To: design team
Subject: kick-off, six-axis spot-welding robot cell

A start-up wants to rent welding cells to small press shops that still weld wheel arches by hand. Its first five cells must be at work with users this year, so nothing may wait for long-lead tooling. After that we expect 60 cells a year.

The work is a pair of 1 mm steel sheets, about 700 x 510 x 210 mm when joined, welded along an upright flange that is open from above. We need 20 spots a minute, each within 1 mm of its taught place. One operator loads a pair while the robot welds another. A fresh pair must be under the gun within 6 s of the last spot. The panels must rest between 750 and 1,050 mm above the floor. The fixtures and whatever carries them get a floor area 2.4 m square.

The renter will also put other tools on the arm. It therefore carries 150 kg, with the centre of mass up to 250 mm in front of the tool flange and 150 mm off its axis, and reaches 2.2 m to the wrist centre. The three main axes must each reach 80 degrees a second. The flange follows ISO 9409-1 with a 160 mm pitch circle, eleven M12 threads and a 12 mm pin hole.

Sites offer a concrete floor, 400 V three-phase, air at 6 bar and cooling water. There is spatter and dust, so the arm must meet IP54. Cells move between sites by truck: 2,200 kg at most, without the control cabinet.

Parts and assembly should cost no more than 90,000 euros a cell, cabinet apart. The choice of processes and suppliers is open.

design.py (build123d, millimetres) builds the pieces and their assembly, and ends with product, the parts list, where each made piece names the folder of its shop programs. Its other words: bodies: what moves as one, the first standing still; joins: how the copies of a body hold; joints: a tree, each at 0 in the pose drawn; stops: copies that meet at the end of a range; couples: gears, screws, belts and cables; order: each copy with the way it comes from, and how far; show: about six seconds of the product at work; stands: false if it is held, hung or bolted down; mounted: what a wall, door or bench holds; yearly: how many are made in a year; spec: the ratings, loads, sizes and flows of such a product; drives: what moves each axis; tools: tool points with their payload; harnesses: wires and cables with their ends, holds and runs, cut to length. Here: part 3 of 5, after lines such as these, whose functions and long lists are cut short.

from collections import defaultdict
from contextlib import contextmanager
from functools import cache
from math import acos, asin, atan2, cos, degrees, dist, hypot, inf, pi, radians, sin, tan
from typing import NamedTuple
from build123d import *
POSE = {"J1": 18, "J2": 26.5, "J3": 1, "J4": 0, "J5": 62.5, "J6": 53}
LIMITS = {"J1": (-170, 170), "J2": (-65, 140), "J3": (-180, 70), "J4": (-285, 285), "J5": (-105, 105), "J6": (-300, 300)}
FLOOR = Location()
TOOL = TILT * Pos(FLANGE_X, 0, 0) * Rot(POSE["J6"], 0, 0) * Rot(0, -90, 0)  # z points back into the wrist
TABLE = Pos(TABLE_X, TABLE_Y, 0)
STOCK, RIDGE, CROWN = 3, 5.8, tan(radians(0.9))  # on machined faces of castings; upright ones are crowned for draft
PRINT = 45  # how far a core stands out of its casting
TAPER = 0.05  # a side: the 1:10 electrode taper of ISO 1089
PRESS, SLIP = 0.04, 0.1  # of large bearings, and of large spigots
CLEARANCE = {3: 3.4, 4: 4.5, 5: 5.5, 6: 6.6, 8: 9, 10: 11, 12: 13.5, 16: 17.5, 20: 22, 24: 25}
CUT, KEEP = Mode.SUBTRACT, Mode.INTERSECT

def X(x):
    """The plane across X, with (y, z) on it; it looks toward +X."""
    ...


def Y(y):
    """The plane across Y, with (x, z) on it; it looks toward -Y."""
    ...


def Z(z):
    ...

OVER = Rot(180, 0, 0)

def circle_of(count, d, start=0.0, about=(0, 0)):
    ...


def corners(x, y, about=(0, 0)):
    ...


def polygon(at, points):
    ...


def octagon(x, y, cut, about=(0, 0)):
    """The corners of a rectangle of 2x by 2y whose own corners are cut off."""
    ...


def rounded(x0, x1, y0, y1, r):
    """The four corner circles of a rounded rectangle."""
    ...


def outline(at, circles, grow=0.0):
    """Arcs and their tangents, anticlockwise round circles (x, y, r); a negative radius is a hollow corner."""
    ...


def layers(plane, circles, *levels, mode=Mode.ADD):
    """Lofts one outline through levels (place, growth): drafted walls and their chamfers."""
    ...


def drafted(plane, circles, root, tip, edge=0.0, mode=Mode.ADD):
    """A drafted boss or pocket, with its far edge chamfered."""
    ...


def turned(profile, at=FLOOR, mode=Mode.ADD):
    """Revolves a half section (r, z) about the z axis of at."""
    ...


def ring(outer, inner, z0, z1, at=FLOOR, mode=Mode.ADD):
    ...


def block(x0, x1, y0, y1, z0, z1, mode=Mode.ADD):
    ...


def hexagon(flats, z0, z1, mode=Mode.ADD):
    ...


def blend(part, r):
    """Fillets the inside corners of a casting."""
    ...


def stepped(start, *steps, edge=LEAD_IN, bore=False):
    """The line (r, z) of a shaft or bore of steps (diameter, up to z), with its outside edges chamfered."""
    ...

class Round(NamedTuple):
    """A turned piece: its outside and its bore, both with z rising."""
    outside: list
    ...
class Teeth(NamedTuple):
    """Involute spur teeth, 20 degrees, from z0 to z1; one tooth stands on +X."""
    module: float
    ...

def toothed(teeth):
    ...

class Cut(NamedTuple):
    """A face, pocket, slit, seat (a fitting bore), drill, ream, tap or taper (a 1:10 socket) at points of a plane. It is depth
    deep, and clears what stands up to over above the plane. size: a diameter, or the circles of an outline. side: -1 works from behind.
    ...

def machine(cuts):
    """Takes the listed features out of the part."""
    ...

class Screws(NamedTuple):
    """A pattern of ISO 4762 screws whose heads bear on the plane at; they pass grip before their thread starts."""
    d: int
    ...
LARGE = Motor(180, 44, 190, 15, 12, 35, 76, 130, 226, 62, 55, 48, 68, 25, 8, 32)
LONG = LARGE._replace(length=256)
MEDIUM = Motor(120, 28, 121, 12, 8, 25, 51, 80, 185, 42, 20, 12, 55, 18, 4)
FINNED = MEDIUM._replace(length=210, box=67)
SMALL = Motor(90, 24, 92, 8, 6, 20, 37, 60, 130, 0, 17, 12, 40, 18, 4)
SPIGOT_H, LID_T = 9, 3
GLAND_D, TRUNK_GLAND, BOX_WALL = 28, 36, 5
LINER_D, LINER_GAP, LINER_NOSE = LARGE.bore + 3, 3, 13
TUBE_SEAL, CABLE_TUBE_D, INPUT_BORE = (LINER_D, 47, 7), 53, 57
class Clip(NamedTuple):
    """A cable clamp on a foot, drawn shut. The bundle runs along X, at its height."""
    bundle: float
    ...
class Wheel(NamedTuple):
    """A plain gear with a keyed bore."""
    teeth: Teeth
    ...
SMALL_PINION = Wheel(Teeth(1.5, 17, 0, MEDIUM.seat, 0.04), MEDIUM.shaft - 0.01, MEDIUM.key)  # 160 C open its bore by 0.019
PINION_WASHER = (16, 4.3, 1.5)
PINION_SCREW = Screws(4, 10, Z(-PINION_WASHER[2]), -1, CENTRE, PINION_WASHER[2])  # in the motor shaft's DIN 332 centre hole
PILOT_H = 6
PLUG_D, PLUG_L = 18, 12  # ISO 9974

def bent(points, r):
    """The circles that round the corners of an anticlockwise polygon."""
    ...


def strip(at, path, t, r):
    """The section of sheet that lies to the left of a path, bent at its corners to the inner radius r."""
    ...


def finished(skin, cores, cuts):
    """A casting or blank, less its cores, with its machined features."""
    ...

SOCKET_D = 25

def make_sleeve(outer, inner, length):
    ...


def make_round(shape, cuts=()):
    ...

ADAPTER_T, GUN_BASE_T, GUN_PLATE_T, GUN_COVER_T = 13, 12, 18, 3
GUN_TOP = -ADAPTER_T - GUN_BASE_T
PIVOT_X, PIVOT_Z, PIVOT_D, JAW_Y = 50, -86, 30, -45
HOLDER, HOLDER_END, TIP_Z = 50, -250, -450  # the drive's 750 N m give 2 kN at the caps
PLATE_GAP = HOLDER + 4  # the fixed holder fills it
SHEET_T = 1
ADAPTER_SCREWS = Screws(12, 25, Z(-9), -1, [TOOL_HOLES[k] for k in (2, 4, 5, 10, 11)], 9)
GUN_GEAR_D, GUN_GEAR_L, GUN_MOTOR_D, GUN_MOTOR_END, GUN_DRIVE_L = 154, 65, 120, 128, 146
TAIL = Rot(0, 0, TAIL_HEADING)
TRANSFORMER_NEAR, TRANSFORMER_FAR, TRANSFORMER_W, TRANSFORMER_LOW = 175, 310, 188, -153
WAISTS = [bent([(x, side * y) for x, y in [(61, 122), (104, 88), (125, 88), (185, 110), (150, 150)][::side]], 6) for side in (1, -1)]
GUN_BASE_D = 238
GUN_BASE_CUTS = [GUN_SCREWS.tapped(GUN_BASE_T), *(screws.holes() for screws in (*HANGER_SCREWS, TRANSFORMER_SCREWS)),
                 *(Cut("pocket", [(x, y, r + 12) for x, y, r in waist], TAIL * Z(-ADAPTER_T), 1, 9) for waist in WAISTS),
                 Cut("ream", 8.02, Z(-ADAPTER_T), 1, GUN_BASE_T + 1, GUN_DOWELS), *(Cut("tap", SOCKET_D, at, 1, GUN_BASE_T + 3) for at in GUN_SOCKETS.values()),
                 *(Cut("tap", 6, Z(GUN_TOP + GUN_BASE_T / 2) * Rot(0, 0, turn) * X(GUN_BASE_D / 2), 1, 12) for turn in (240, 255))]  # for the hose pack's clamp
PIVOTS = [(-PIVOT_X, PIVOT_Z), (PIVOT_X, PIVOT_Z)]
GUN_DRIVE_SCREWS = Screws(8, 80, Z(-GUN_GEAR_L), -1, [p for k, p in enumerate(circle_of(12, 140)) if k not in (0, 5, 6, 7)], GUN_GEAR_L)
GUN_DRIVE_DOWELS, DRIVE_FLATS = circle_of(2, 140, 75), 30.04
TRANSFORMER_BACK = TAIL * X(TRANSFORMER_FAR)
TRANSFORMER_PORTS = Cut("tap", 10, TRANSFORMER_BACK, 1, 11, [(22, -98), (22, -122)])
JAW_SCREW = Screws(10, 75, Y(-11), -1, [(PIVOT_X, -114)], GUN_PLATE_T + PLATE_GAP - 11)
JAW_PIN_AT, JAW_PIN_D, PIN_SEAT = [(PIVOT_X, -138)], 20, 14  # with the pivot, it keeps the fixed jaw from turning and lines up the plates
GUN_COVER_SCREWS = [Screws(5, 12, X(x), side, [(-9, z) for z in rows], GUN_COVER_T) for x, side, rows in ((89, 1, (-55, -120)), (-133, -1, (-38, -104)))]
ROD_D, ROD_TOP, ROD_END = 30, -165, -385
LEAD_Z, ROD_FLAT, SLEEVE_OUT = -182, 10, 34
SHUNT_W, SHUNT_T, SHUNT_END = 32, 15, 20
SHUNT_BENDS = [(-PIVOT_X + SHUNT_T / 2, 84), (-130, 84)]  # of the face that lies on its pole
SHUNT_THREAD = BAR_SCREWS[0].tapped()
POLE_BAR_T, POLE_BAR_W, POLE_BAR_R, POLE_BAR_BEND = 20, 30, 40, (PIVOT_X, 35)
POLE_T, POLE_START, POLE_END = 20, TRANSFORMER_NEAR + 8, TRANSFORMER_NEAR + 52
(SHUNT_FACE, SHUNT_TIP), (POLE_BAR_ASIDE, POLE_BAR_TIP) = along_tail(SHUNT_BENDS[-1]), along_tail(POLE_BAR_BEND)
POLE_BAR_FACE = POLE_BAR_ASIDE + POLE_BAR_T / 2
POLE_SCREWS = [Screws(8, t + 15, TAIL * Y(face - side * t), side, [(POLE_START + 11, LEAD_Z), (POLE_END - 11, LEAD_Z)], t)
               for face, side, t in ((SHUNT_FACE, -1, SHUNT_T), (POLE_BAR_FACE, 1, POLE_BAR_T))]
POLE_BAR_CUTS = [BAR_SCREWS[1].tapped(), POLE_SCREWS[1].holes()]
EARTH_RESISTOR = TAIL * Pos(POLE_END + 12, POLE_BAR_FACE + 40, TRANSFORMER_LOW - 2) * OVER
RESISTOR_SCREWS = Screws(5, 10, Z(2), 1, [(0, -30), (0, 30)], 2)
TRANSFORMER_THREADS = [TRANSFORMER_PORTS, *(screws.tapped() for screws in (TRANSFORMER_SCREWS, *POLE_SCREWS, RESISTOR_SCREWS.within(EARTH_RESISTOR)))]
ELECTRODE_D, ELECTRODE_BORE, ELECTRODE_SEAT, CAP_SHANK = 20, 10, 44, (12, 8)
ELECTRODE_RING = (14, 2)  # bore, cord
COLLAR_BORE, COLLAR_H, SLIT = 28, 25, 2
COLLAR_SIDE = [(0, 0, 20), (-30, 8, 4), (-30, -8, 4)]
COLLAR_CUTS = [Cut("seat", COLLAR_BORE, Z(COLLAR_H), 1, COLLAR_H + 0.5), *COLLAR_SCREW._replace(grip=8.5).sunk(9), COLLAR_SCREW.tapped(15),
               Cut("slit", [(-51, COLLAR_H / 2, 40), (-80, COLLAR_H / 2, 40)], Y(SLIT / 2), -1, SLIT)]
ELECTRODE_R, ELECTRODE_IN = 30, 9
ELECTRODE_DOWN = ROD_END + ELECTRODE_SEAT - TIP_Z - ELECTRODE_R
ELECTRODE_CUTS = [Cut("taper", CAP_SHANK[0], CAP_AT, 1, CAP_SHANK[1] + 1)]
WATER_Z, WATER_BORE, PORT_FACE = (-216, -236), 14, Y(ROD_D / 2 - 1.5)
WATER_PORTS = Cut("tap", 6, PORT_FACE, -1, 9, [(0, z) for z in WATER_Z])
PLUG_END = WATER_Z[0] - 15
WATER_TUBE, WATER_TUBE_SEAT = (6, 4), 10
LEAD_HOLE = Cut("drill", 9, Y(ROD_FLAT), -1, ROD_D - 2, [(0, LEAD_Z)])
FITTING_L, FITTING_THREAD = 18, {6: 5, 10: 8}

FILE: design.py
GUN_ARM_CUTS = [Cut("pocket", 12, PORT_FACE, -1, 0, WATER_PORTS.points, 1.5),
                Cut("pocket", rounded(-24, 24, LEAD_Z - 16, ROD_TOP + 10, 8), Y(ROD_FLAT), -1, 0, over=ROD_D / 2 - ROD_FLAT),
                Cut("pocket", 15, Y(-12), 1, 0, LEAD_HOLE.points, 3),
                Cut("seat", ELECTRODE_D + 0.04, Z(ROD_END), -1, ELECTRODE_SEAT),
                Cut("pocket", ELECTRODE_RING[0] + 2 * ELECTRODE_RING[1], Z(ROD_END + ELECTRODE_SEAT), -1, 0.8 * ELECTRODE_RING[1]),
                Cut("slit", [(0, ROD_END - 10, 40), (0, ROD_END - 45, 40)], Y(SLIT / 2), -1, SLIT),
                *(Cut("drill", WATER_BORE, Z(z), side, (ROD_TOP - ROD_END) / 2 + 2) for z, side in ((ROD_TOP, 1), (ROD_END, -1))), LEAD_HOLE, WATER_PORTS]

# A holder's x runs down the jaw, and its y toward the other jaw.
HOLDERS = [Y(JAW_Y) * Pos(*PIVOTS[0]) * Rot(0, 0, -90), Y(JAW_Y) * Pos(*PIVOTS[1]) * Rot(0, 0, -90) * OVER]
HOLDER_L, EAR = PIVOT_Z - HOLDER_END, 36
HOLDER_NOSE = [(HOLDER_L - 12, -25), (HOLDER_L, -22), (HOLDER_L, EAR - 5), (HOLDER_L - 5, EAR), (HOLDER_L - 48, EAR), (HOLDER_L - 76, 25)]


class Holder(NamedTuple):
    """A jaw's lever. Its slit nose clamps the arm's sleeve; the moving one's slit tail clamps the drive's hexagon."""
    moving: bool
    t: float
    tail: float

    @property
    def front(self):
        return 1 if self.moving else -1

    @property
    def side(self):
        points = [(-self.tail, -19), (6 - self.tail, -25), *HOLDER_NOSE, (6 - self.tail, 25), (-self.tail, 19)]
        return [sharp if sharp[2] > 0 else hollow for sharp, hollow in zip(bent(points, 4), bent(points, 12))]

    @property
    def nose_screws(self):
        return Screws(8, 35, Z(self.front * 15), self.front, [(HOLDER_L - x, 25.5) for x in (13, 37)], 15 + SLIT / 2)

    @property
    def tail_screws(self):
        return Screws(8, 35, Y(-15), 1, [(-26, z) for z in (-12, 12)], 15 + SLIT / 2)

    @property
    def cuts(self):
        front, rear, lead = (Z(self.front * self.t / 2), self.front), (Z(-self.front * self.t / 2), -self.front), [(PIVOT_Z - LEAD_Z, 0)]
        clamp = lambda screws, half: [*screws._replace(grip=14.5).sunk(half - 15), screws.tapped(half - SLIT / 2)]
        cuts = [Cut("seat", PIVOT_D, *front, self.t + 0.5), Cut("seat", SLEEVE_OUT, *rear, self.t / 2, lead), Cut("pocket", 20, *front, self.t / 2 - 12, lead),
                Cut("pocket", 14, *rear, self.t / 2 - 14, [(PIVOT_Z - z, 0) for z in WATER_Z]), Cut("seat", SLEEVE_OUT, X(HOLDER_L), 1, ROD_TOP - HOLDER_END + 3),
                *clamp(self.nose_screws, self.t / 2), Cut("slit", [(HOLDER_L - 48, 54, 40), (HOLDER_L + 45, 54, 40)], Z(SLIT / 2), 1, SLIT)]
        if self.moving:
            return cuts + [*clamp(self.tail_screws, HOLDER / 2), Cut("slit", [(-54, -70, 40), (-54, 70, 40)], Y(-SLIT / 2), 1, SLIT)]
        return cuts + [Cut("seat", JAW_PIN_D, *front, self.t + 0.5, [(PIVOT_Z - JAW_PIN_AT[0][1], 0)]),
                       Cut("drill", CLEARANCE[10], *front, self.t + 1, [(PIVOT_Z - JAW_SCREW.points[0][1], 0)])]


MOVING_HOLDER, FIXED_HOLDER = Holder(True, HOLDER, 42), Holder(False, PLATE_GAP, 28)


def gun_base_blank():
    with BuildPart() as base:
        tail = [(*tuple((TAIL * Pos(TRANSFORMER_NEAR + 90, side * 88)).position)[:2], 12) for side in (-1, 1)]
        extrude(outline(Z(GUN_TOP), [(0, 0, GUN_BASE_D / 2), *tail]), GUN_BASE_T)
        for waist in WAISTS:
            extrude(outline(TAIL * Z(GUN_TOP), waist, GUN_COVER_T), GUN_BASE_T, mode=CUT)
        machine([Cut("pocket", 22, Z(-ADAPTER_T), 1, GUN_BASE_T, ADAPTER_SCREWS.points),
                 Cut("pocket", rounded(-PIVOT_X - 49, 49 - PIVOT_X, -1, GUN_GEAR_L + 1, 2), Z(-ADAPTER_T), 1, GUN_BASE_T)])
    return base.part


def make_gun_base():
    return finished(gun_base_blank(), [], GUN_BASE_CUTS)


def make_gun_plate(side, cuts):
    with BuildPart() as plate:
        extrude(outline(Z(0), side), GUN_PLATE_T)
        machine(cuts)
    return plate.part


def make_arm_holder(holder):
    with BuildPart() as part:
        extrude(outline(Z(-holder.t / 2), holder.side), holder.t)
        machine(holder.cuts)
        if holder.moving:
            hexagon(DRIVE_FLATS, -holder.t, holder.t, CUT)
    return part.part


ARM_SLEEVE_CUTS = [Cut("pocket", 13, Y(SLEEVE_OUT / 2), -1, 5, WATER_PORTS.points),
                   Cut("pocket", [(0, HOLDER_END - 6, 1.5), (0, HOLDER_END + 54, 1.5)], Y(-20), 1, 6)]


def bent_tube(outside, bore, top, reach):
    """Comes down from top, and turns toward +X on the electrode's radius."""
    with BuildPart() as tube:
        with BuildLine(Plane.XZ):
            FilletPolyline((0, top), (0, 0), (reach, 0), radius=ELECTRODE_R)
        with BuildSketch(Plane.XY.offset(top)):
            Circle(outside / 2)
            Circle(bore / 2, mode=CUT)
        sweep()
    return tube.part


def electrode_blank():
    return bent_tube(ELECTRODE_D, ELECTRODE_BORE, ELECTRODE_DOWN + ELECTRODE_R, ELECTRODE_R + ELECTRODE_IN)


def make_electrode():
    return finished(electrode_blank(), [], ELECTRODE_CUTS)


def make_water_tube():
    return bent_tube(*WATER_TUBE, PLUG_END + WATER_TUBE_SEAT - TIP_Z, ELECTRODE_R + ELECTRODE_IN - 2)


def make_electrode_cap():
    tip, r, shank = PIVOT_X - SHEET_T - ELECTRODE_R - ELECTRODE_IN, (CAP_SHANK[0] + PRESS) / 2, CAP_SHANK[1]
    with BuildPart() as cap:
        turned([(0, 3), (4, 1), (4, -shank), (r - TAPER * shank, -shank), (r + TAPER, 1), (8, 1), (8, 5), (3, tip), (0, tip)])
    return cap.part


def make_electrode_collar():
    with BuildPart() as collar:
        extrude(outline(Z(0), COLLAR_SIDE), COLLAR_H)
        machine(COLLAR_CUTS)
    return collar.part


def make_water_fitting(d):
    """A push-in fitting whose thread and hose are d across."""
    with BuildPart() as fitting:
        turned(Round(stepped(-FITTING_THREAD[d], (d, 0), (d + 4, FITTING_L), edge=0.4), stepped(-FITTING_THREAD[d], (d - 3, 4), (d, FITTING_L), edge=0)).section)
        hexagon(d - 2.95, 0, 4, CUT)
    return fitting.part


def make_gun_drive_case():
    with BuildPart() as case:
        turned(Round(stepped(-GUN_DRIVE_L, (70, -GUN_MOTOR_END), (GUN_MOTOR_D, -GUN_GEAR_L), (GUN_GEAR_D, 0), edge=1.5)).section)
        ring(70.06, 0, -40, 0, mode=CUT)
        ring(80, 0, -40.1, -29.9, mode=CUT)
        machine([GUN_DRIVE_SCREWS.holes(), Cut("ream", 8, Z(0), 1, 13, GUN_DRIVE_DOWELS)])
    return case.part


def make_gun_drive_output():
    shoulder = -JAW_Y - HOLDER / 2
    with BuildPart() as output:
        turned(Round(stepped(-40, (79, -30), (70, shoulder), (PIVOT_D - 0.06, 90), edge=0.5)).section)
        hexagon(DRIVE_FLATS - 0.04, shoulder - 1, shoulder + HOLDER)
    return output.part


def make_transformer():
    (aside, inlet), (_, outlet) = TRANSFORMER_PORTS.points
    near, far, half, low = TRANSFORMER_NEAR, TRANSFORMER_FAR, TRANSFORMER_W / 2, TRANSFORMER_LOW
    with BuildPart() as transformer:
        extrude(outline(TAIL * Z(low), bent([(near, half), (near, -half), (far - 20, -half), (far, -12), (far, half)], 6)), GUN_TOP - low)
        for middle in (SHUNT_FACE - POLE_T / 2, POLE_BAR_FACE + POLE_T / 2):  # poles
            extrude(polygon(TAIL * Z(low), corners((POLE_END - POLE_START) / 2, POLE_T / 2, ((POLE_START + POLE_END) / 2, middle))), LEAD_Z - SHUNT_W / 2 - low)
        for x, y in RESISTOR_SCREWS.points:  # studs of the case and of the fixed pole
            ring(14, 0, -3, 0, EARTH_RESISTOR * Pos(x, y))
        for y, z, width, height in ((56, -141, 62, 16), (48, -91, 14, 88), (78, -91, 14, 88)):  # ribs and their belt
            extrude(polygon(TRANSFORMER_BACK, corners(width / 2, height / 2, (y, z))), 5, taper=40)
        ring(36, 28, 0, 12, TRANSFORMER_BACK * Pos(aside - 6, -60))  # socket for the hose pack: two phases and earth
        ring(8, 0, outlet, inlet, TAIL * Pos(near + 14, aside), CUT)  # the waterway runs out and back past windings and diodes
        machine([*TRANSFORMER_THREADS, TRANSFORMER_PORTS._replace(kind="drill", size=8.2, depth=far - near - 9)])
    return transformer.part


def make_earth_resistor():
    with BuildPart() as resistor:
        extrude(outline(Z(0), [(x, y, 7) for x, y in RESISTOR_SCREWS.points]), RESISTOR_SCREWS.grip)
        block(-7, 7, -22, 22, 0, 10)
        machine([RESISTOR_SCREWS.holes()])
    return resistor.part


def make_pole_bar(cuts=POLE_BAR_CUTS):
    with BuildPart() as bar:
        with BuildLine(Plane.XY.offset(LEAD_Z)):
            FilletPolyline((PIVOT_X, 0), POLE_BAR_BEND, POLE_BAR_TIP, radius=POLE_BAR_R)
        with BuildSketch(Plane.XZ):
            with Locations((PIVOT_X, LEAD_Z)):
                Rectangle(POLE_BAR_T, POLE_BAR_W)
        sweep()
        machine(cuts)
    return bar.part


def make_shunt():
    """A bow of copper foils with its fixed end. It is drawn as it lies with the gun shut, and gives by 12 mm as the gun opens"""
    with BuildPart() as shunt:
        path = [(SHUNT_BENDS[0][0], SHUNT_END), *SHUNT_BENDS, SHUNT_TIP]
        extrude(strip(Z(LEAD_Z - SHUNT_W / 2), path, SHUNT_T, 25), SHUNT_W, dir=(0, 0, 1))
        machine([POLE_SCREWS[0].holes()])
    return shunt.part


def make_shunt_end():
    with BuildPart() as end:
        block(-PIVOT_X - 15, 15 - PIVOT_X, 0, SHUNT_END, LEAD_Z - SHUNT_W / 2, LEAD_Z + SHUNT_W / 2)
        machine([SHUNT_THREAD])
    return end.part

def make_pivot_bush():
    with BuildPart() as bush:
        turned(Round(stepped(-GUN_PLATE_T, (36 + PRESS, 0), (58, 7), edge=1.4)).section)
        ring(PIVOT_D, 0, -GUN_PLATE_T, 3, mode=CUT)
        ring(28, 0, 5, 7, mode=CUT)
    return bush.part


def make_gun_cover():
    """Keeps spatter off the drive and the poles; what carries 400 V or more under it is sealed by itself."""
    tail = lambda x, *sides: [tuple((TAIL * Pos(x, y)).position)[:2] for y in sides]
    top = [(-133, -40), (89, -40), (89, 78), *tail(POLE_END + 40, -99, 99), (-133, 0)]
    bottom = [(-85, -40), (72, -40), (72, 30), *tail(POLE_END + 12, -76, 79), (-85, -14)]
    with BuildPart() as cover:
        for wall, mode in ((0, Mode.ADD), (GUN_COVER_T, CUT)):
            with BuildPart(mode=mode):
                loft([outline(Z(z), bent(side, 9), -wall) for z, side in ((GUN_TOP - 0.5, top), (-154, top), (-208 + wall, bottom))], ruled=True)
                for waist in WAISTS:
                    extrude(outline(TAIL * Z(-220), waist, wall), 220, mode=CUT)
        block(88, 92, -17, 66, -146, -134)  # ribs and their belt
        for y in (8, 44):
            block(88, 92, y, y + 6, -135, -48)
        block(-150, 100, -50, -17, -220, 0, CUT)
        block(-82, 80, -20, 0, -220, -190, CUT)
        extrude(polygon(TAIL * Z(TRANSFORMER_LOW - 0.5), corners(30, TRANSFORMER_W / 2 + 0.5, (POLE_END + 30, 0))), -TRANSFORMER_LOW, mode=CUT)
        machine([screws.holes() for screws in GUN_COVER_SCREWS])
    return cover.part


# ---------------------------------------------------------------- turntable
PEDESTAL, PEDESTAL_H, PEDESTAL_WALL, PEDESTAL_DECK = 420, 345, 14, 18
SLEW_Z, ROTOR_Z, FRAME_Z = 415, 476, 526
TABLE_DRUM_R, ROTOR_D = 385, 640
DRUM_TOP = ROTOR_Z - 6  # room for the scatter of two raw castings
SLEW_D, ROTOR_RECESS = 420, 3  # the rotor's milled recess centres it on the slewing ring
RING_TEETH = Teeth(4, 110, 8, 48, 0.1)
TABLE_PINION = Wheel(Teeth(4, 20, 0, 40, 0.1), 31.97, 10)
# At each station the servo presses the rotor's dog onto a hardened button with a third of its rated torque, and then the brake closes: the gears' play is taken up.
DOG_R, DOG_D, DOG_SHANK, BUTTON_Z = 275, 50, 40, 396
TABLE_DOG = Round(stepped(BUTTON_Z - 16 - ROTOR_Z, (DOG_D, 0), (DOG_SHANK + 0.05, 38)))
REST_BUTTON = Round(stepped(-14, (12.02, 0), (25, 8), edge=0.5))  # DIN 6321
LUG_FACE = -DOG_D / 2 - 8
BUTTON_SEATS = Cut("ream", 12, X(LUG_FACE), 1, 16, [(side * DOG_R, BUTTON_Z) for side in (-1, 1)])
TABLE_GEARBOX = Pos(-RING_TEETH.radius - TABLE_PINION.teeth.radius, 0, PEDESTAL_H + 3)
GEARBOX_D, GEARBOX_DROP, GEARBOX_RATIO = 164, 70, 40
TABLE_MOTOR = TABLE_GEARBOX * Z(-GEARBOX_DROP) * OVER
GEARBOX_SCREWS = Screws(8, 25, Z(12), 1, corners(65, 65), 12)
SLEW_SCREWS = Screws(12, 60, Z(40), 1, circle_of(8, 270, 22.5), 40)
HUB_PLATE_T = 15
ROTOR_SCREWS = Screws(12, 90, Z(FRAME_Z + HUB_PLATE_T), 1, [p for p in circle_of(12, 385, 15) if abs(p[1]) < 160], FRAME_Z + HUB_PLATE_T - ROTOR_Z - ROTOR_RECESS)
HUB_DOWELS = circle_of(2, 385)
DRUM_SCREWS = Screws(8, 35, Z(PEDESTAL_H - PEDESTAL_DECK), -1, circle_of(4, 726, 45), PEDESTAL_DECK)
TABLE_SOCKETS = {piece: Pos(2 - PEDESTAL, y, 111) * X(0) * OVER for piece, y in (("Motor socket", -170), ("Resolver socket", -220), ("Air coupling", 170), ("Sensor socket", 220))}
TABLE_SOCKET_THREADS = [Cut("tap", SOCKET_D, at, 1, 20) for at in TABLE_SOCKETS.values()]
HATCH_AT, HATCH_W, HATCH_H, HATCH_RIM = X(-404) * Pos(0, 186) * OVER, 260, 252, 22  # for changing the motor; z points out
HATCH_SCREWS = Screws(6, 12, Z(LID_T), 1, corners(HATCH_W / 2 - 12, HATCH_H / 2 - 12), LID_T)
BONDING_SCREW = Screws(8, 12, Z(48), 1, [(-395, -325)], 0)  # for the plant's earth strap
# An earth wire runs from the pedestal through the table's middle to the frame's hub, and from there one to each fixture plate
PEDESTAL_EARTH = Screws(6, 12, Z(PEDESTAL_H - PEDESTAL_DECK - 2), -1, [(0, -140)], 2)  # over a ring terminal and its toothed washer
PEDESTAL_CUTS = [
    Cut("face", 340, Z(SLEW_Z), 1, 0, over=STOCK + 1),
    Cut("seat", 220, Z(SLEW_Z), 1, 6),
    Cut("face", 206, TABLE_GEARBOX, 1, 0, over=STOCK + 1),
    Cut("seat", GEARBOX_D, TABLE_GEARBOX, 1, PEDESTAL_DECK + 4),
    GEARBOX_SCREWS.within(TABLE_GEARBOX).tapped(PEDESTAL_DECK + 3),
    SLEW_SCREWS.within(Z(SLEW_Z)).tapped(),
    Cut("drill", 9, Z(PEDESTAL_H), 1, PEDESTAL_DECK + 1, DRUM_SCREWS.points),
    Cut("drill", 22, Z(48), 1, 49, corners(362, 362)),  # floor anchors
    *TABLE_SOCKET_THREADS,
    HATCH_SCREWS.within(HATCH_AT).tapped(),
    BONDING_SCREW.tapped(),
    PEDESTAL_EARTH.tapped(),
    *(Cut("pocket", rounded(LUG_FACE, LUG_FACE + 26, y - 42, y + 42, 12), Z(BUTTON_Z - 16), 1, 0, over=SLEW_Z - BUTTON_Z + 16) for y, _ in BUTTON_SEATS.points),
    BUTTON_SEATS,
    Cut("pocket", 50, Z(PEDESTAL_H), 1, PEDESTAL_DECK + 1, [(-170, 150)]),  # the teeth are greased through it, from the hatch
]
TABLE_DRUM_CUTS = [DRUM_SCREWS.tapped()]
PEDESTAL_CUT, FOOT_BLEND = 160, 20
PEDESTAL_OUTSIDE, PEDESTAL_PLAN = (bent(octagon(PEDESTAL, PEDESTAL, PEDESTAL_CUT), r) for r in (24, 50))


def hatch_outline(grow):
    return rounded(-HATCH_W / 2 - grow, HATCH_W / 2 + grow, -HATCH_H / 2 - grow, HATCH_H / 2 + grow, 12)


@cache
def pedestal_skin():
    with BuildPart() as pedestal:
        drafted(Z, PEDESTAL_OUTSIDE, 0, PEDESTAL_H, 12)
        drafted(Z, [(TABLE_GEARBOX.position.X, 0, 101)], PEDESTAL_H - 1, TABLE_GEARBOX.position.Z + STOCK)
        drafted(Z, bent(octagon(PEDESTAL - 1, PEDESTAL - 1, 48), 30), 0, 48, 4)
        drafted(Z, [(0, 0, 153)], PEDESTAL_H - 1, SLEW_Z + STOCK)
        for y, _ in BUTTON_SEATS.points:
            drafted(Z, rounded(LUG_FACE - 50, LUG_FACE + 4, y - 20, y + 20, 8), PEDESTAL_H - 1, SLEW_Z - 1)
        blend(pedestal, 2.5)
        wall, r = (2 * PEDESTAL - PEDESTAL_CUT) / 2 ** 0.5 - 2, FOOT_BLEND
        with BuildPart():  # each foot runs into its wall
            for turn in range(45, 360, 90):
                section = Rot(0, 0, turn) * Y(0) * Pos(wall, 47.5)
                extrude(polygon(section, [(0, 0), (r, 0), (0, r)]), PEDESTAL_CUT, both=True)
                ring(2 * r, 0, -PEDESTAL_CUT, PEDESTAL_CUT, section * Pos(r, r), CUT)
            extrude(polygon(Z(0), corners(PEDESTAL - 7, PEDESTAL - 7)), 100, taper=1.5, mode=KEEP)
    return pedestal.part


def pedestal_core():
    roof = PEDESTAL_H - PEDESTAL_DECK
    with BuildPart() as core:
        layers(Z, PEDESTAL_PLAN, (-PRINT, -PEDESTAL_WALL - 2), (0, -PEDESTAL_WALL), (roof - 10, -PEDESTAL_WALL - 7), (roof, -PEDESTAL_WALL - 17))
        drafted(Z, [(0, 0, 107)], roof - 1, SLEW_Z + PRINT)
        drafted(Z, [(TABLE_GEARBOX.position.X, 0, GEARBOX_D / 2 - 4)], roof - 1, PEDESTAL_H + PRINT)
        extrude(outline(HATCH_AT * Z(-PEDESTAL_WALL), hatch_outline(12)), 30, mode=CUT)
        with BuildPart():
            extrude(outline(HATCH_AT, hatch_outline(2)), 30)
            extrude(outline(HATCH_AT, hatch_outline(-HATCH_RIM)), -30)
            add(pedestal_skin(), mode=KEEP)
    return core.part


def make_pedestal():
    return finished(pedestal_skin(), [pedestal_core()], PEDESTAL_CUTS)


def make_hatch():
    return make_plate(HATCH_W, HATCH_H, LID_T, 12, [HATCH_SCREWS.holes()])


def table_drum_skin():
    with BuildPart() as drum:
        drafted(Z, [(0, 0, TABLE_DRUM_R + 1)], PEDESTAL_H, DRUM_TOP, 14)
    return drum.part


def table_drum_core():
    r, rim = TABLE_DRUM_R - 8, PEDESTAL_H
    with BuildPart() as core:
        turned([(0, rim - PRINT), (r - 2, rim - PRINT), (r, rim), (r - 3, DRUM_TOP - 19), (r - 13, DRUM_TOP - 9), (312, DRUM_TOP - 9), (310, DRUM_TOP + PRINT),
                (0, DRUM_TOP + PRINT)])
        for x, y in DRUM_SCREWS.points:
            drafted(Z, [(x, y, 11), (1.06 * x, 1.06 * y, 16)], rim, rim + 32, mode=CUT)
    return core.part


def make_table_drum():
    return finished(table_drum_skin(), [table_drum_core()], TABLE_DRUM_CUTS)


SLEW_NIPPLES = [Cut("tap", 6, Rot(0, 0, turn) * X(99.8) * Pos(0, 30), -1, 8) for turn in (90, 270)]  # reached from the hatch


def make_grease_nipple():
    with BuildPart() as nipple:
        turned([(0, -5), (3, -5), (3, 3), (2, 5), (3.25, 7.5), (2, 10), (0, 10)])
        hexagon(7, 0, 3)
    return nipple.part


def make_slewing_inner():
    with BuildPart() as race:
        turned([(100, -5), (109.95, -5), (109.95, 0), (165, 0), (165, 22), (173, 30), (165, 38), (165, 54), (100, 54)])
        machine([*SLEW_SCREWS.sunk(14), *SLEW_NIPPLES, *(nipple._replace(kind="drill", size=3, depth=74) for nipple in SLEW_NIPPLES)])
    return race.part


SLEW_THREADS = ROTOR_SCREWS.within(Z(-SLEW_Z)).tapped()


def make_slewing_outer():
    top = ROTOR_Z + ROTOR_RECESS - SLEW_Z
    with BuildPart() as race:
        toothed(RING_TEETH)
        ring(SLEW_D - SLIP, 0, RING_TEETH.z0, top)
        turned([(0, 0), (165.05, 0), (165.05, 22), (173.05, 30), (165.05, 38), (165.05, top), (0, top)], mode=CUT)
        machine([SLEW_THREADS])
    return race.part


GEARBOX_MOTOR = Z(-GEARBOX_DROP) * OVER
PINION_Z = SLEW_Z + RING_TEETH.z0 - TABLE_GEARBOX.position.Z


def make_gearbox_case():
    with BuildPart() as case:
        turned(Round(stepped(-GEARBOX_DROP, (GEARBOX_D - 0.04, 0), (200, 12), (130, 45), (80, PINION_Z - 4))).section)
        turned(Round(stepped(-GEARBOX_DROP, (34, -50.1), (44.06, -10), (110, 30.1), (45.06, PINION_Z), edge=0)).section, mode=CUT)
        machine([GEARBOX_SCREWS.holes(), *MEDIUM.seating(GEARBOX_MOTOR)])
    return case.part


def make_gearbox_input():
    with BuildPart() as sun:
        ring(44, 0, 20, 60)
        extrude(SMALL_PINION.teeth.face(20, 0.08), MEDIUM.reach - 19, dir=(0, 0, 1), mode=CUT)
        ring(PINION_WASHER[0] + 2, 0, 20, 60, mode=CUT)
    return sun.part


def make_gearbox_output():
    with BuildPart() as carrier:
        turned(Round(stepped(-9.9, (108, 30), (45, PINION_Z), (32, PINION_Z + 40), edge=0.5)).section)
        block(0, 19.5, -5, 5, PINION_Z + 3, PINION_Z + 37)
        ring(12, 0, -10, -7, mode=CUT)
    return carrier.part


TABLE_ROTOR = (ROTOR_D, 160, FRAME_Z - ROTOR_Z)
TABLE_ROTOR_CUTS = [Cut("drill", CLEARANCE[12], Z(TABLE_ROTOR[2]), 1, TABLE_ROTOR[2] + 1, ROTOR_SCREWS.points), Cut("ream", 12, Z(TABLE_ROTOR[2]), 1, 16, HUB_DOWELS),
                    Cut("seat", SLEW_D, Z(0), -1, ROTOR_RECESS), Cut("seat", DOG_SHANK, Z(0), -1, 40, [(0, -DOG_R)])]


def make_table_rotor():
    return finished(make_sleeve(*TABLE_ROTOR), [], TABLE_ROTOR_CUTS)


FRAME_L, FRAME_H, END_PLATE_T = 1925, 60, 12
RAIL_Y, RAIL_W, RAIL_WALL, RAIL_R = 225, 80, 5, 7.5
RAIL_L, HUB_PLATE_W = FRAME_L - 2 * END_PLATE_T, 2 * RAIL_Y - RAIL_W
STATION_X, PAD_L, PAD_W, PAD_T = 585, 140, 60, 12
PLATE_L, PLATE_T = 800, 25
PLATE_W = 820
PLATE_Z = FRAME_Z + FRAME_H + PAD_T + PLATE_T
STATIONS = [TABLE * Rot(0, 0, turn) * Pos(-STATION_X, 0, PLATE_Z) for turn in (0, 180)]
PADS = [(x, s * RAIL_Y) for x in (-295, 295) for s in (1, -1)]
PAD_HOLE = -52
PLATE_SCREWS = Screws(12, 40, Z(0), 1, [(x + PAD_HOLE, y) for x, y in PADS], PLATE_T)
RAIL_CUTS = [Cut("drill", 14, Z(FRAME_H / 2), 1, RAIL_WALL + 1, [(s * (STATION_X - x), 0) for x, _ in PLATE_SCREWS.points[::2] for s in (1, -1)])]
PAD_STOCK, PLATE_DOWELS = 3, [PADS[0], PADS[3]]  # the pads are faced and drilled after welding; a dowel and a diamond pin locate each plate
PAD_CUTS = [Cut("face", rounded(-PAD_L, PAD_L, -PAD_L, PAD_L, 12), Z(PAD_T), 1, 0, over=PAD_STOCK), Cut("tap", 12, Z(PAD_T), 1, PAD_T + 4, [(PAD_HOLE, 0)]),
            Cut("ream", 10, Z(PAD_T), 1, PAD_T + 1)]
HUB_EARTHS = PEDESTAL_EARTH._replace(at=Z(HUB_PLATE_T + PEDESTAL_EARTH.grip), side=1, points=[(-100, -90), (100, 90), (0, -130)])
PLATE_EARTH = HUB_EARTHS._replace(at=X(PLATE_L / 2 + HUB_EARTHS.grip), points=[(HUB_EARTHS.points[0][1], -PLATE_T / 2)])
FRAME_HUB_CUTS = [Cut("ream", 12.02, Z(HUB_PLATE_T), 1, HUB_PLATE_T + 1, HUB_DOWELS), HUB_EARTHS.tapped(HUB_PLATE_T)]


def make_frame_rail():
    with BuildPart() as rail:
        with BuildSketch(Plane.YZ):
            RectangleRounded(RAIL_W, FRAME_H, RAIL_R)
            RectangleRounded(RAIL_W - 2 * RAIL_WALL, FRAME_H - 2 * RAIL_WALL, RAIL_R - RAIL_WALL, mode=CUT)
        extrude(amount=RAIL_L / 2, both=True)
        machine(RAIL_CUTS)
    return rail.part


def make_plate(length, width, t, r, cuts=()):
    with BuildPart() as plate:
        with BuildSketch():
            RectangleRounded(length, width, r)
        extrude(amount=t)
        machine(cuts)
    return plate.part


def make_frame_end():
    return make_plate(2 * RAIL_Y + RAIL_W, FRAME_H, END_PLATE_T, RAIL_R)


def make_frame_hub(cuts=FRAME_HUB_CUTS):
    return make_plate(460, HUB_PLATE_W, HUB_PLATE_T, 5, [ROTOR_SCREWS.within(Z(-FRAME_Z)).holes(), Cut("pocket", GLAND_D, Z(HUB_PLATE_T), 1, HUB_PLATE_T), *cuts])


def make_frame_pad(cuts=PAD_CUTS):
    return make_plate(PAD_L, PAD_W, PAD_T + PAD_STOCK, 3, cuts)


# ---------------------------------------------------------------- fixtures
POST_W, POST_T, POST_FOOT = 60, 22, 12
LOW_POST, TOED_POST = 76, 300
POST_SCREWS = Screws(8, 30, Z(POST_FOOT), 1, [(-28, 58), (28, 58)], POST_FOOT)
POST_DOWELS = [(-28, 38), (28, 38)]
HEAD_ROWS = {LOW_POST: (20, 40), 180: (40, 20), 210: (40, 20), TOED_POST: (40, 20), 330: (20, 40)}  # a clamp's screws and dowels, below a post's top
CLAMP_HALF, CLAMP_MIDDLE, CLAMP_ROWS, CLAMP_DOWEL_ROWS = 24, -32, (-54, -128), (-74, -108, -148)
CLAMP_THREADS, CLAMP_DOWELS = ([Cut(kind, 8, Y(-side * CLAMP_HALF), side, 16, [(CLAMP_MIDDLE + x, z) for x in (-20, 20) for z in rows]) for side in (1, -1)]
                               for kind, rows in (("tap", CLAMP_ROWS), ("ream", CLAMP_DOWEL_ROWS)))
LEVER_Z, LEVER_T, LONG_LEVER, SHORT_LEVER = 10, 25, 150, 117
SHIM_T, BLOCK_L, BLOCK_W, BLOCK_H, TALL_BLOCK_H = 5, 50, 20, 36, 81
BLOCKS = {"Block": BLOCK_H, "Tall block": TALL_BLOCK_H}
SHIM, LONG_SHIM = (3, 15), (4, 20)  # holes, pitch
BLOCK_HOLES = [(-SHIM[1], 0), (SHIM[1], 0)]
CLAMP_OPEN = (95, 45)  # level and upright levers
BRACKET, BRACKET_LEG, BRACKET_RISE = 70, 18, 15
BRACKET_DOWELS = (9, 30)  # below a post's top; a third stands under the locating pin
SHEET_Z = 180 + BRACKET_RISE + SHIM_T + BLOCK_H
UPRIGHT = Rot(0, -90, 0) * OVER  # a lever turned over, so that it stands up


class Clamp(NamedTuple):
    x: float
    y: float
    heading: float
    post: int
    side: int  # on which its post stands
    upright: bool  # an upright lever swings a stop up to the sheets, a level one presses them onto a rest
    finger: str

    @property
    def at(self):
        return Pos(self.x, self.y, self.post - HEAD_ROWS[self.post][0] - CLAMP_ROWS[self.post != LOW_POST]) * Rot(0, 0, self.heading)

    @property
    def post_at(self):
        return Pos(self.x, self.y) * Rot(0, 0, self.heading) * Pos(CLAMP_MIDDLE, self.side * CLAMP_HALF) * Rot(0, 0, 90 - 90 * self.side)


class Rest(NamedTuple):
    x: float
    y: float
    heading: float  # from the block toward its post
    post: int
    block: str
    pin: bool

    @property
    def post_at(self):
        return Pos(self.x, self.y) * Rot(0, 0, self.heading - 90) * Pos(0, BRACKET - BLOCK_L / 2)


CLAMPS = [Clamp(326, -235, 180, 330, 1, True, "Hook finger"), Clamp(326, -95, 180, 330, -1, True, "Hook finger"),
          Clamp(-245, -185, 45, 180, -1, False, "Block"), Clamp(-61, -190, 0, 180, 1, False, "Block"),
          Clamp(-335, 110, -90, TOED_POST, 1, False, "Tall block"), Clamp(-235, 210, -60, 180, 1, False, "Block"),
          Clamp(-90, 290, -135, LOW_POST, 1, True, "Block")]
RESTS = [Rest(89, -190, 180, 180, "Block", True), Rest(140, -22, 180, 180, "Block", True), Rest(-6, -24, -90, 180, "Block", False),
         Rest(-145, -85, 90, 180, "Block", False), Rest(-160, 80, 0, 180, "Block", True), Rest(-335, -40, 90, 210, "Tall block", True)]
ARCH_X, ARCH_Y, ARCH_R, ARCH_TOP = 245, 60, 147, 442
SIDE_REACH = 38
STOPS = {"Side rest": (Pos(ARCH_X + SIDE_REACH + SHIM_T, -165) * Rot(0, 0, -90), 330), "Back rest": (Pos(16, ARCH_Y + SIDE_REACH + SHIM_T), 180)}
POSTS = [*((unit.post_at, unit.post) for unit in CLAMPS + RESTS), *STOPS.values()]  # place, height
EYES = corners(328, 375)
FIXTURE_WINDOW = Cut("pocket", rounded(-112, 14, -26, 26, 6), Pos(CLAMPS[-1].x, CLAMPS[-1].y) * Rot(0, 0, CLAMPS[-1].heading), 1, PLATE_T + 0.5)


# Two hoses and the lead of its "open" and "shut" switches run from a manifold to each clamp
MANIFOLD, MANIFOLD_L, MANIFOLD_H, HOSE_D, HOSE_PITCH = Pos(170, 115), 110, 44, 6, 12
MANIFOLD_SCREWS = Screws(6, 55, Z(MANIFOLD_H), 1, corners(28, 28)[::2], MANIFOLD_H)
OUTLETS = [Rot(0, 0, turn) * X(MANIFOLD_L / 2) * Pos(aside, 12)
           for turn, aside in ((-90, 0), (-90, 34), (180, 34), (-90, -34), (90, 34), (90, 0), (90, -34))]
INPUTS = [Z(20) * outlet for outlet in OUTLETS]  # M8 sockets
SHEET_INPUTS = [Pos(0, aside) * INPUTS[2] for aside in (15, 28)]  # sealed spring terminals
LINK_SOCKET = Pos(0, 15) * OVER
HOSE_PAIR = [(-HOSE_PITCH / 2, 0), (HOSE_PITCH / 2, 0)]
CLAMP_PORTS = {None: Pos(-88, 0, -128) * Rot(0, 0, 90) * OVER, LOW_POST: X(-104) * Pos(0, -102) * OVER,
               330: Pos(CLAMP_MIDDLE, 0, -264) * Rot(0, 0, 90) * OVER}  # the pair that a post leaves room for; the others are plugged
SWITCH_LEADS = {post: at * Pos(0, -9) for post, at in CLAMP_PORTS.items()}
# A sensor in one rest under each sheet tells that it lies there
SENSOR_L, SENSOR_GAP = 30, 0.5
LEAD_CLIP, LEAD_CLIPS = Clip(4, 14), [Pos(x, y) * Rot(0, 0, 45) for x, y in ((20, 64), (-10, 70))]
HOSE_CLIP = Clip(12, 12)
HOSE_CLIPS = [Pos(x, y) * Rot(0, 0, heading) for x, y, heading in
              ((215, -150, -55), (265, -75, -40), (-150, -68, 195), (20, -262, 190), (-140, 155, 178), (-127, 280, 100), (115, 340, 130))]
TABLE_GLAND = TABLE * Z(FRAME_Z + HUB_PLATE_T)


def make_manifold():
    with BuildPart() as manifold:
        extrude(polygon(Z(0), octagon(MANIFOLD_L / 2, MANIFOLD_L / 2, 4)), MANIFOLD_H)
        machine([MANIFOLD_SCREWS.holes(), *(Cut("drill", HOSE_D, at, 1, 12, HOSE_PAIR) for at in (*OUTLETS, OVER)),
                 *(Cut("pocket", 5, at, 1, 7) for at in (*INPUTS, LINK_SOCKET))])
    return manifold.part


def make_sheet_sensor():
    return make_round(Round(stepped(0, (7.9, SENSOR_L), edge=0.4)))


def on_posts(points):
    return [tuple((at * Pos(*p)).position)[:2] for at, _ in POSTS for p in points]


FIXTURE_PLATE_CUTS = [Cut("tap", 8, Z(0), 1, PLATE_T + 3, on_posts(POST_SCREWS.points)), Cut("ream", 8, Z(0), 1, PLATE_T + 1, on_posts(POST_DOWELS)),
                      Cut("tap", 16, Z(0), 1, PLATE_T + 4, EYES), PLATE_SCREWS.holes(), MANIFOLD_SCREWS.within(MANIFOLD).tapped(),
                      *(HOSE_CLIP.screw.within(at).tapped() for at in HOSE_CLIPS), *(LEAD_CLIP.screw.within(at).tapped() for at in LEAD_CLIPS),
                      Cut("ream", 10.02, Z(0), 1, PLATE_T + 1, PLATE_DOWELS), PLATE_EARTH.tapped()]


def make_fixture_plate(cuts=FIXTURE_PLATE_CUTS):
    with BuildPart() as plate:
        extrude(polygon(Z(-PLATE_T), octagon(PLATE_L / 2, PLATE_W / 2, 12)), PLATE_T)
        machine([FIXTURE_WINDOW, Cut("pocket", 50, MANIFOLD, 1, PLATE_T), *cuts])
    return plate.part


def post_screws(height, points):
    """Screws through a post's head, at points (across, below its top)."""
    return Screws(8, 35, Y(POST_T), -1, [(x, height - drop) for x, drop in points], POST_T)


def post_cuts(height):
    screwed, pinned = ([(x, height - drop) for x in (-20, 20)] for drop in HEAD_ROWS[height])
    return [Cut("face", rounded(-60, 60, -100, 95, 12), Z(0), -1, 0, over=STOCK + 2), Cut("drill", 9, Z(0), -1, POST_FOOT + 4, POST_SCREWS.points),
            Cut("ream", 8, Z(0), -1, POST_FOOT + 4, POST_DOWELS),
            Cut("face", rounded(-60, 60, 122 if height == TOED_POST else -20, height + 20, 12), Y(0), 1, 0, over=STOCK + 2),
            Cut("drill", 9, Y(0), 1, POST_T + 1, screwed + [(0, height - drop) for drop in HEAD_ROWS[height]]), Cut("ream", 8, Y(0), 1, POST_T + 1, pinned),
            Cut("pocket", 16, Z(POST_FOOT), 1, 0, POST_SCREWS.points, 4),
            *[Cut("ream", 6, Y(0), 1, POST_T + 1, [(0, height - drop) for drop in BRACKET_DOWELS])] * any(rest.post == height for rest in RESTS)]


def post_casting(height):
    face, half = -STOCK, POST_W / 2
    with BuildPart() as post:
        drafted(Y, rounded(-half, half, 0, height, 4), face, POST_T, 2)
        layers(Y, rounded(-42, 42, -STOCK - 1, POST_FOOT + 3, 3), (face, 0), (74, -1.6))
        loft([outline(Y(y), rounded(-w, w, 4, top, 2)) for y, w, top in ((POST_T - 3, 6, max(height - 56, 24)), (70, 4.5, 16))], ruled=True)
        if height == TOED_POST:
            layers(Y, rounded(-42, 42, -STOCK - 1, POST_FOOT + 3, 3), (face, 0), (-84, -1.7))
            loft([outline(Y(y), rounded(-w, w, 4, top, 2)) for y, w, top in ((face, 7, 118), (-52, 5.8, 112), (-80, 5, 16))], ruled=True)
    return post.part


def make_post(height):
    return finished(post_casting(height), [], post_cuts(height))


def block_cuts(height):
    return [Cut("tap", 8, Z(-height / 2), -1, 15, BLOCK_HOLES), *(Cut("ream", 8, Z(side * height / 2), side, BLOCK_H / 2 + 1) for side in (1, -1))]


def make_block(height):
    with BuildPart() as part:
        Box(BLOCK_L, BLOCK_W, height)
        machine(block_cuts(height))
    return part.part


class Profile(NamedTuple):
    """A piece cut from 20 mm plate, with holes in its edges."""
    corners: list
    cuts: list


MID = BLOCK_W / 2
ANGLE_BRACKET = Profile([(0, 0), (0, -BRACKET), (BRACKET_LEG, -BRACKET), (BRACKET_LEG, -BRACKET_LEG), (BRACKET, -BRACKET_LEG), (BRACKET, 0)],
                        [Cut("tap", 8, X(0), -1, BRACKET_LEG + 3, [(-BRACKET_RISE - drop, MID) for drop in (20, 40)]),
                         Cut("drill", 9, Y(0), -1, BRACKET_LEG + 1, [(BRACKET - BLOCK_L / 2 + x, MID) for x, _ in BLOCK_HOLES]),
                         Cut("ream", 6, X(0), -1, BRACKET_LEG + 1, [(-BRACKET_RISE - drop, MID) for drop in BRACKET_DOWELS]),
                         Cut("ream", 8, Y(0), -1, BRACKET_LEG + 1, [(BRACKET - BLOCK_L / 2, MID)])])
HOOK_FINGER = Profile([(0, 142), (0, 17), (48, 17), (52, 4), (70, 4), (74, 17), (74, 45), (22, 45), (22, 142)],
                      [Cut("tap", 8, X(0), -1, 14, [(SHORT_LEVER + x, MID) for x, _ in BLOCK_HOLES])])
SIDE_REST, BACK_REST = (Profile([(0, top), (0, -75), (22, -75), (22, top - 22), (SIDE_REACH, top - 22), (SIDE_REACH, top)],
                                [Cut("tap", 8, X(0), -1, 25, [(-20, MID), (-40, MID)])]) for top in (70, 112))
LOCATING_PIN = Round([(3.6, -15), (4.015, -14.6), (4.015, 0), (3, 0), (3, 2.5), (1.2, 7.5)])


def profile_blank(profile):
    with BuildPart() as blank:
        extrude(outline(Z(0), bent(profile.corners, 2)), BLOCK_W)
    return blank.part


def make_profile(profile):
    return finished(profile_blank(profile), [], profile.cuts)


def make_shim(holes, pitch):
    return make_plate((holes - 1) * pitch + 20, BLOCK_W, SHIM_T, 1, [Cut("drill", 9, Z(SHIM_T), 1, SHIM_T, [(pitch * (k - (holes - 1) / 2), 0) for k in range(holes)])])


def make_clamp_body():  # bought
    with BuildPart() as body:
        extrude(polygon(Y(CLAMP_HALF), [(-78, -158), (8, -158), (8, -30), (21, -14), (21, 14), (8, 48), (-22, 50), (-30, 60), (-38, 50), (-58, 50),
                                        (-66, 18), (-80, -14), (-78, -34)]), 2 * CLAMP_HALF)
        extrude(outline(Z(-250), rounded(-68, 4, -20, 20, 8)), 100)  # flat cylinder
        extrude(outline(Z(-264), rounded(-70, 6, -22, 22, 4)), 22)
        extrude(outline(Y(11), rounded(-104, -70, -128, -92, 6)), 22)  # port block
        for z in (-34, -68, -84, -114):
            for y in (-CLAMP_HALF, CLAMP_HALF):
                block(-80, 10, y - 1.5, y + 1.5, z - 1.5, z + 1.5, CUT)
        machine([Cut("pocket", 22, Y(-CLAMP_HALF), 1, 2 * CLAMP_HALF), *CLAMP_THREADS, *CLAMP_DOWELS,
                 *(Cut("drill", HOSE_D, at, 1, 10, HOSE_PAIR) for at in CLAMP_PORTS.values())])
    return body.part


def make_clamp_lever(reach):
    top, out = LEVER_Z + LEVER_T, CLAMP_HALF + 10
    with BuildPart() as lever:
        extrude(polygon(Y(out), [(0, -26), (42, LEVER_Z), (94, LEVER_Z), (94, top), (12, top), (-26, 0)]), 2 * out)
        block(-30, 80, -CLAMP_HALF - 0.1, CLAMP_HALF + 0.1, -30, 40, CUT)
        block(90, reach + 25, -MID, MID, LEVER_Z, top)
        turned(Round(stepped(-out - 5, (34, 1 - out), (21.94, out - 1), (34, out + 5), edge=0)).section, Y(0))
        ring(8, 0, -out - 5, out + 5, Y(0), CUT)
        machine([Cut("drill", 9, Z(top), 1, LEVER_T, [(reach + x, 0) for x, _ in BLOCK_HOLES])])
    return lever.part


def make_lifting_eye():
    with BuildPart() as eye:
        turned([(0, -24), (7, -24), (8, -23), (8, 0), (17.5, 0), (17.5, 10), (0, 10)])
        with Locations(Z(32) * X(0)):
            Torus(24, 7)
    return eye.part


WELD_SPOT = STATIONS[0].inverse() * TOOL * Pos(0, JAW_Y, TIP_Z)
SHEET_HOLE = 6.2


def on_seam(across, along):
    return tuple((WELD_SPOT * Pos(across, along)).position)[:2]


def locating_holes(hole, slot, top, depth):
    """A round hole over one rest's pin, and over the other's a slot that points to it."""
    heading = degrees(atan2(slot.y - hole.y, slot.x - hole.x))
    ends = [(x, y, SHEET_HOLE / 2) for x, y in circle_of(2, 2, heading, slot[:2])]
    return [Cut("drill", SHEET_HOLE, Z(top), 1, depth, [hole[:2]]), Cut("pocket", ends, Z(top), 1, depth)]


def make_upper_sheet():
    """The outer half of the wheel arch: a floor, a curved wall with its top flange, and a weld flange."""
    t, start = SHEET_T, on_seam(0, -77)[0]
    with BuildPart() as sheet:
        for w, mode in ((0, Mode.ADD), (t, CUT)):
            with BuildPart(mode=mode):
                extrude(outline(Z(SHEET_Z), [(ARCH_X - ARCH_R, ARCH_Y - ARCH_R, ARCH_R), (-300, ARCH_Y - 9, 9), (-300, -400, 9), (ARCH_X - 9, -400, 9)], -w), 300)
                extrude(polygon(Y(100), [(-400, SHEET_Z + w), (190 - w / 2, SHEET_Z + w), (260 - w / 2, SHEET_Z + 62 + w), (260, ARCH_TOP - w), (-400, ARCH_TOP - w)]),
                        600, mode=KEEP)
        extrude(outline(Z(ARCH_TOP - 9), rounded(-500, ARCH_X - 32, -600, ARCH_Y - 32, ARCH_R - 32)), 20, mode=CUT)
        extrude(polygon(Z(0), [(start, 200), (-500, 200), (-500, -600), (400, -600), (400, -262), (30, -262), (10, -130), (start, -130)]), 500, mode=CUT)
        for gap in ([(-200, 290), (-78, 290), (-72, 338), (-62, 345), (-55, 460), (-200, 460)], [(-8, 460), (-6, 350), (4, 338), (90, 338), (98, 346), (98, 436), (80, 438), (80, 460)]):
            extrude(polygon(Y(100), gap), 200, dir=(0, -1, 0), mode=CUT)
        extrude(polygon(Z(SHEET_Z), [on_seam(0, -77.5), on_seam(t, -77.5), on_seam(t, 18), on_seam(0, 18)]), 54)
        for turn in (22, 38, 54, 70, 82):  # stiffening beads
            (x, y), = circle_of(1, 2 * ARCH_R - t, turn, (ARCH_X - ARCH_R, ARCH_Y - ARCH_R))
            ring(9, 0, SHEET_Z + 56, ARCH_TOP - 10, Pos(x, y))
        machine(locating_holes(*RESTS[:2], SHEET_Z + t, t))
    return sheet.part


def make_lower_sheet():
    """The inner half: a floor with two upturned flanges, and a cranked tail."""
    t, high, push = SHEET_T, 210 + BRACKET_RISE + SHIM_T + TALL_BLOCK_H, CLAMPS[-1]
    lug = [tuple((push.at * Pos(LEVER_Z + LEVER_T + SHIM_T + BLOCK_H + x, y)).position)[:2] for x, y in ((0, 20), (0, -20), (t, -20), (t, 20))]
    with BuildPart() as sheet:
        edge = on_seam(-0.1, -78)
        extrude(polygon(Z(SHEET_Z), [(-190, -120), (edge[0] - 1, -120), (edge[0] - 1, edge[1]), on_seam(-0.1, -70), on_seam(-0.1, 18), *lug[:2], (-190, 150)]), t)
        extrude(polygon(Z(SHEET_Z), [on_seam(-t, -66), on_seam(0, -66), on_seam(0, 18), on_seam(-t, 18)]), 54)
        extrude(polygon(Z(SHEET_Z), lug), 54, dir=(0, 0, 1))
        extrude(strip(Y(-10), [(-452, 368), (-448, 322), (-395, high), (-236, high), (-196, SHEET_Z), (-180, SHEET_Z)], t, 5), 60, dir=(0, -1, 0))
        block(-277, -247, -70, -70 + t, high + 1, 356)
        machine([Cut("drill", 9, Y(-70), 1, t, [(-262, 341)]), *locating_holes(*RESTS[4:], high + t, 90)])
    return sheet.part


# ---------------------------------------------------------------- where each copy goes, in the order of assembly
PLACES, BODIES = defaultdict(list), defaultdict(list)
ORDER, JOINS, JOINTS, COUPLES, DRIVES, FLOWS = [], [], [], [], [], []
benches = [ORDER]
UP, DOWN = (0, 0, 1), (0, 0, -1)


def point(at, *xyz):
    return [round(v, 3) for v in (at * Pos(*xyz)).position]


def way(at, direction=UP):
    return [round(v, 7) for v in (at * Pos(*direction)).position - at.position]


def place(piece, body, *spots):
    names = [f"{piece}-{len(PLACES[piece]) + k + 1}" for k in range(len(spots))]
    PLACES[piece] += spots
    BODIES[body] += names
    return names


def step(names, at=FLOOR, side=UP, travel=100, **words):
    benches[-1].append({"put": names, **(words or ({"from": way(at, side), "travel": travel} if benches[-1] else {}))})


def put(piece, body, at, side=UP, travel=100, join=None, **words):
    """Places one copy, which comes from that side of its own frame. join: (other copy, how)."""
    name, = place(piece, body, at)
    step([name], at, side, travel, **words)
    if join:
        JOINS.append([name, *join])
    return name


@contextmanager
def bench(name, at, side=UP, travel=100):
    """A sub-assembly that is built aside and then goes in as one."""
    benches.append([])
    yield
    steps = benches.pop()
    benches[-1].append({"group": name, "steps": steps})
    step(["@" + name], at, side, travel)


def fasten(screws, body, at):
    spots = [at * spot for spot in screws.spots]
    step(place(screws.name, body, *spots), spots[0], UP, screws.length + 2)


def dowel(d, length, body, at, points, into, **words):
    names = place(f"Dowel {d}x{length}", body, *(at * Pos(x, y, -length / 2) for x, y in points))
    step(names, at, UP, length + 4, **words)
    JOINS.extend([name, into, "press"] for name in names)


def locate(d, length, body, at, points, *into):
    """A round dowel, and a diamond pin whose relief lies toward it."""
    (x0, y0), (x1, y1) = points
    dowel(d, length, body, at, points[:1], into[0])
    put(f"Diamond pin {d}", body, at * Pos(x1, y1, -length / 2) * Rot(0, 0, degrees(atan2(y1 - y0, x1 - x0))), UP, length + 4, (into[-1], "press"))


def hinge(name, on, moves, at, **words):
    JOINTS.append({"name": name, "type": "hinge", "on": on, "moves": moves, "at": point(at, 0, 0, 0), "axis": way(at), **words})


def axis(name, on, moves, at, **words):
    hinge(name, on, moves, at, range=[limit - POSE[name] for limit in LIMITS[name]], **words)


def geared(name, on, at, drive, ratio, between, **words):
    """A shaft of its own that follows a joint."""
    hinge(name, on, name, at)
    COUPLES.append({"follows": name, "drive": drive, "ratio": ratio, "between": between, **words})


def meshing(centre, turn, teeth, other, mate):
    """How the gear at other must be turned to mesh."""
    heading = degrees(atan2(other[1] - centre[1], other[0] - centre[0]))
    return (heading + 180 + (180 + (heading - turn) * teeth.count) / mate.count) % 360


MOTOR_SIZES = {LARGE: "Large", LONG: "Long", MEDIUM: "Medium", FINNED: "Medium", SMALL: "Small"}
MOTOR_TORQUES = {"Large": (30, 75), "Long": (35, 88), "Medium": (7, 20), "Small": (4, 11)}  # N m, rated and peak
GLANDS, MOTOR_CASES, SOCKETS, EARTHS = {}, {}, {}, {}


def fit_motor(joint, m, case, body, at, ratio, speed, rotor_at=None, share=0.82, most=inf):
    """Fits the pinion, and bolts the motor in. share, most: what the gearing passes on, and what it bears. Gives the pinion."""
    size, rotor_at, rotor_body = MOTOR_SIZES[m], rotor_at or at, f"{joint} motor"
    with bench(rotor_body, at, UP, m.reach + 10):
        fixed = [place(piece, body, at)[0] for piece in (case, *(f"{size} motor {part}" for part in ("stator", "brake", "resolver")))]
        fixed += place(f"{size} motor bearing", body, at, at * Z(m.level(0.76) - m.level(0.02)))
        rotor, = place(f"{size} motor rotor", rotor_body, rotor_at)
        step([*fixed, rotor])
        put(f"O-ring {m.spigot}", body, at * Z(-SPIGOT_H / 2), DOWN, m.reach)
        pinion = put("Large pinion" if m.shaft == LARGE.shaft else "Small pinion", rotor_body, rotor_at * Z(-m.reach), DOWN, 30,
                     (rotor, "press"))  # shrunk on over its key at 160 C
        if not m.bore:
            put("Pinion washer", rotor_body, rotor_at * Z(-m.reach - PINION_WASHER[2]), DOWN, 10)
            put("Pinion screw", rotor_body, rotor_at * Z(-m.reach) * PINION_SCREW.spots[0], UP, PINION_SCREW.length + 2)
    fasten(m.screws, body, at)
    rated, peak = (round(torque * abs(ratio) * share) for torque in MOTOR_TORQUES[size])
    DRIVES.append({"joint": joint, "by": [fixed[0], rotor], "rated": rated, "peak": min(peak, most), "speed": speed, "brake": True})
    MOTOR_CASES[joint] = (m, fixed[0], at, body)
    return pinion


def fit_gland(name, bundle, body, at, into):
    """The slit gland goes round the bundle once its plugs have passed the bare hole."""
    gland = put(f"Gland {bundle}", body, at, UP, 10, (into, "press"))
    GLANDS[name] = {"by": gland, "after": gland, "at": point(at, 0, 0, -3), "along": way(at)}


def fit_motor_glands(joint, *glands):
    _, case, at, body = MOTOR_CASES[joint]
    for name, bundle, port_at in glands:
        fit_gland(name, bundle, body, at * port_at, case)


def fit_plugs(body, at, spots):
    for spot in spots:
        put("Oil plug", body, at * spot, UP, PLUG_L + 2)

def fit_socket(name, piece, body, at, wall):
    SOCKETS[name] = (put(piece, body, at), at)
    put("Socket nut", body, at * Z(-wall) * OVER, UP, 22)


def fit_earths(screws, body, at, *names):
    fasten(screws, body, at)
    for name, copy, spot in zip(names, benches[-1][-1]["put"], screws.spots):
        EARTHS[name] = (copy, at * spot * Z(-screws.grip))


def fit_clip(name, piece, clip, body, at):
    GLANDS[name] = {"by": put(piece, body, at, UP, 20), "at": point(at, 0, 0, clip.height), "along": way(at, (1, 0, 0))}
    fasten(clip.screw, body, at)


def fit_bearing(piece, housing, shaft, at, side=UP, travel=60, seat=None):
    """Gives the inner ring. seat: the copy that the outer ring is pressed into."""
    outer, inner = place(f"{piece} outer", housing, at) + place(f"{piece} inner", shaft, at)
    step([outer, inner], at, side, travel)
    if seat:
        JOINS.append([outer, seat, "press"])
    return inner


def fit_reducer(joint, r, case_body, carrier_body, input_body, at, side=DOWN, case_at=None, shaft_end=None):
    """shaft_end: where the shaft of a hollow motor on its axis ends."""
    with bench(f"{joint} reducer", at, side, r.length + 90):
        case, = place(f"{joint} reducer case", case_body, case_at or at)
        carrier, = place(f"{joint} reducer carrier", carrier_body, at)
        shaft, = place(f"{joint} reducer input", input_body, at)
        step([case, carrier, shaft, *place(f"{joint} reducer bearing", case_body, *(at * Z(z) for z in r.bearing_z))])
        put(f"Lip seal {r.carrier}", case_body, at * Z(r.case[0]), DOWN, 30, (case, "press"))
        put(f"O-ring {r.spigot}", case_body, at * Z(r.o_ring_z), UP, 120)
        if shaft_end:
            put("Tube seal", carrier_body, at * Z(shaft_end - LINER_GAP - TUBE_SEAL[2]), UP, 60, (carrier, "press"))
            put("Bell mouth", carrier_body, at * Z(-PILOT_H), DOWN, 20, (carrier, "press"))
    return [shaft, carrier]
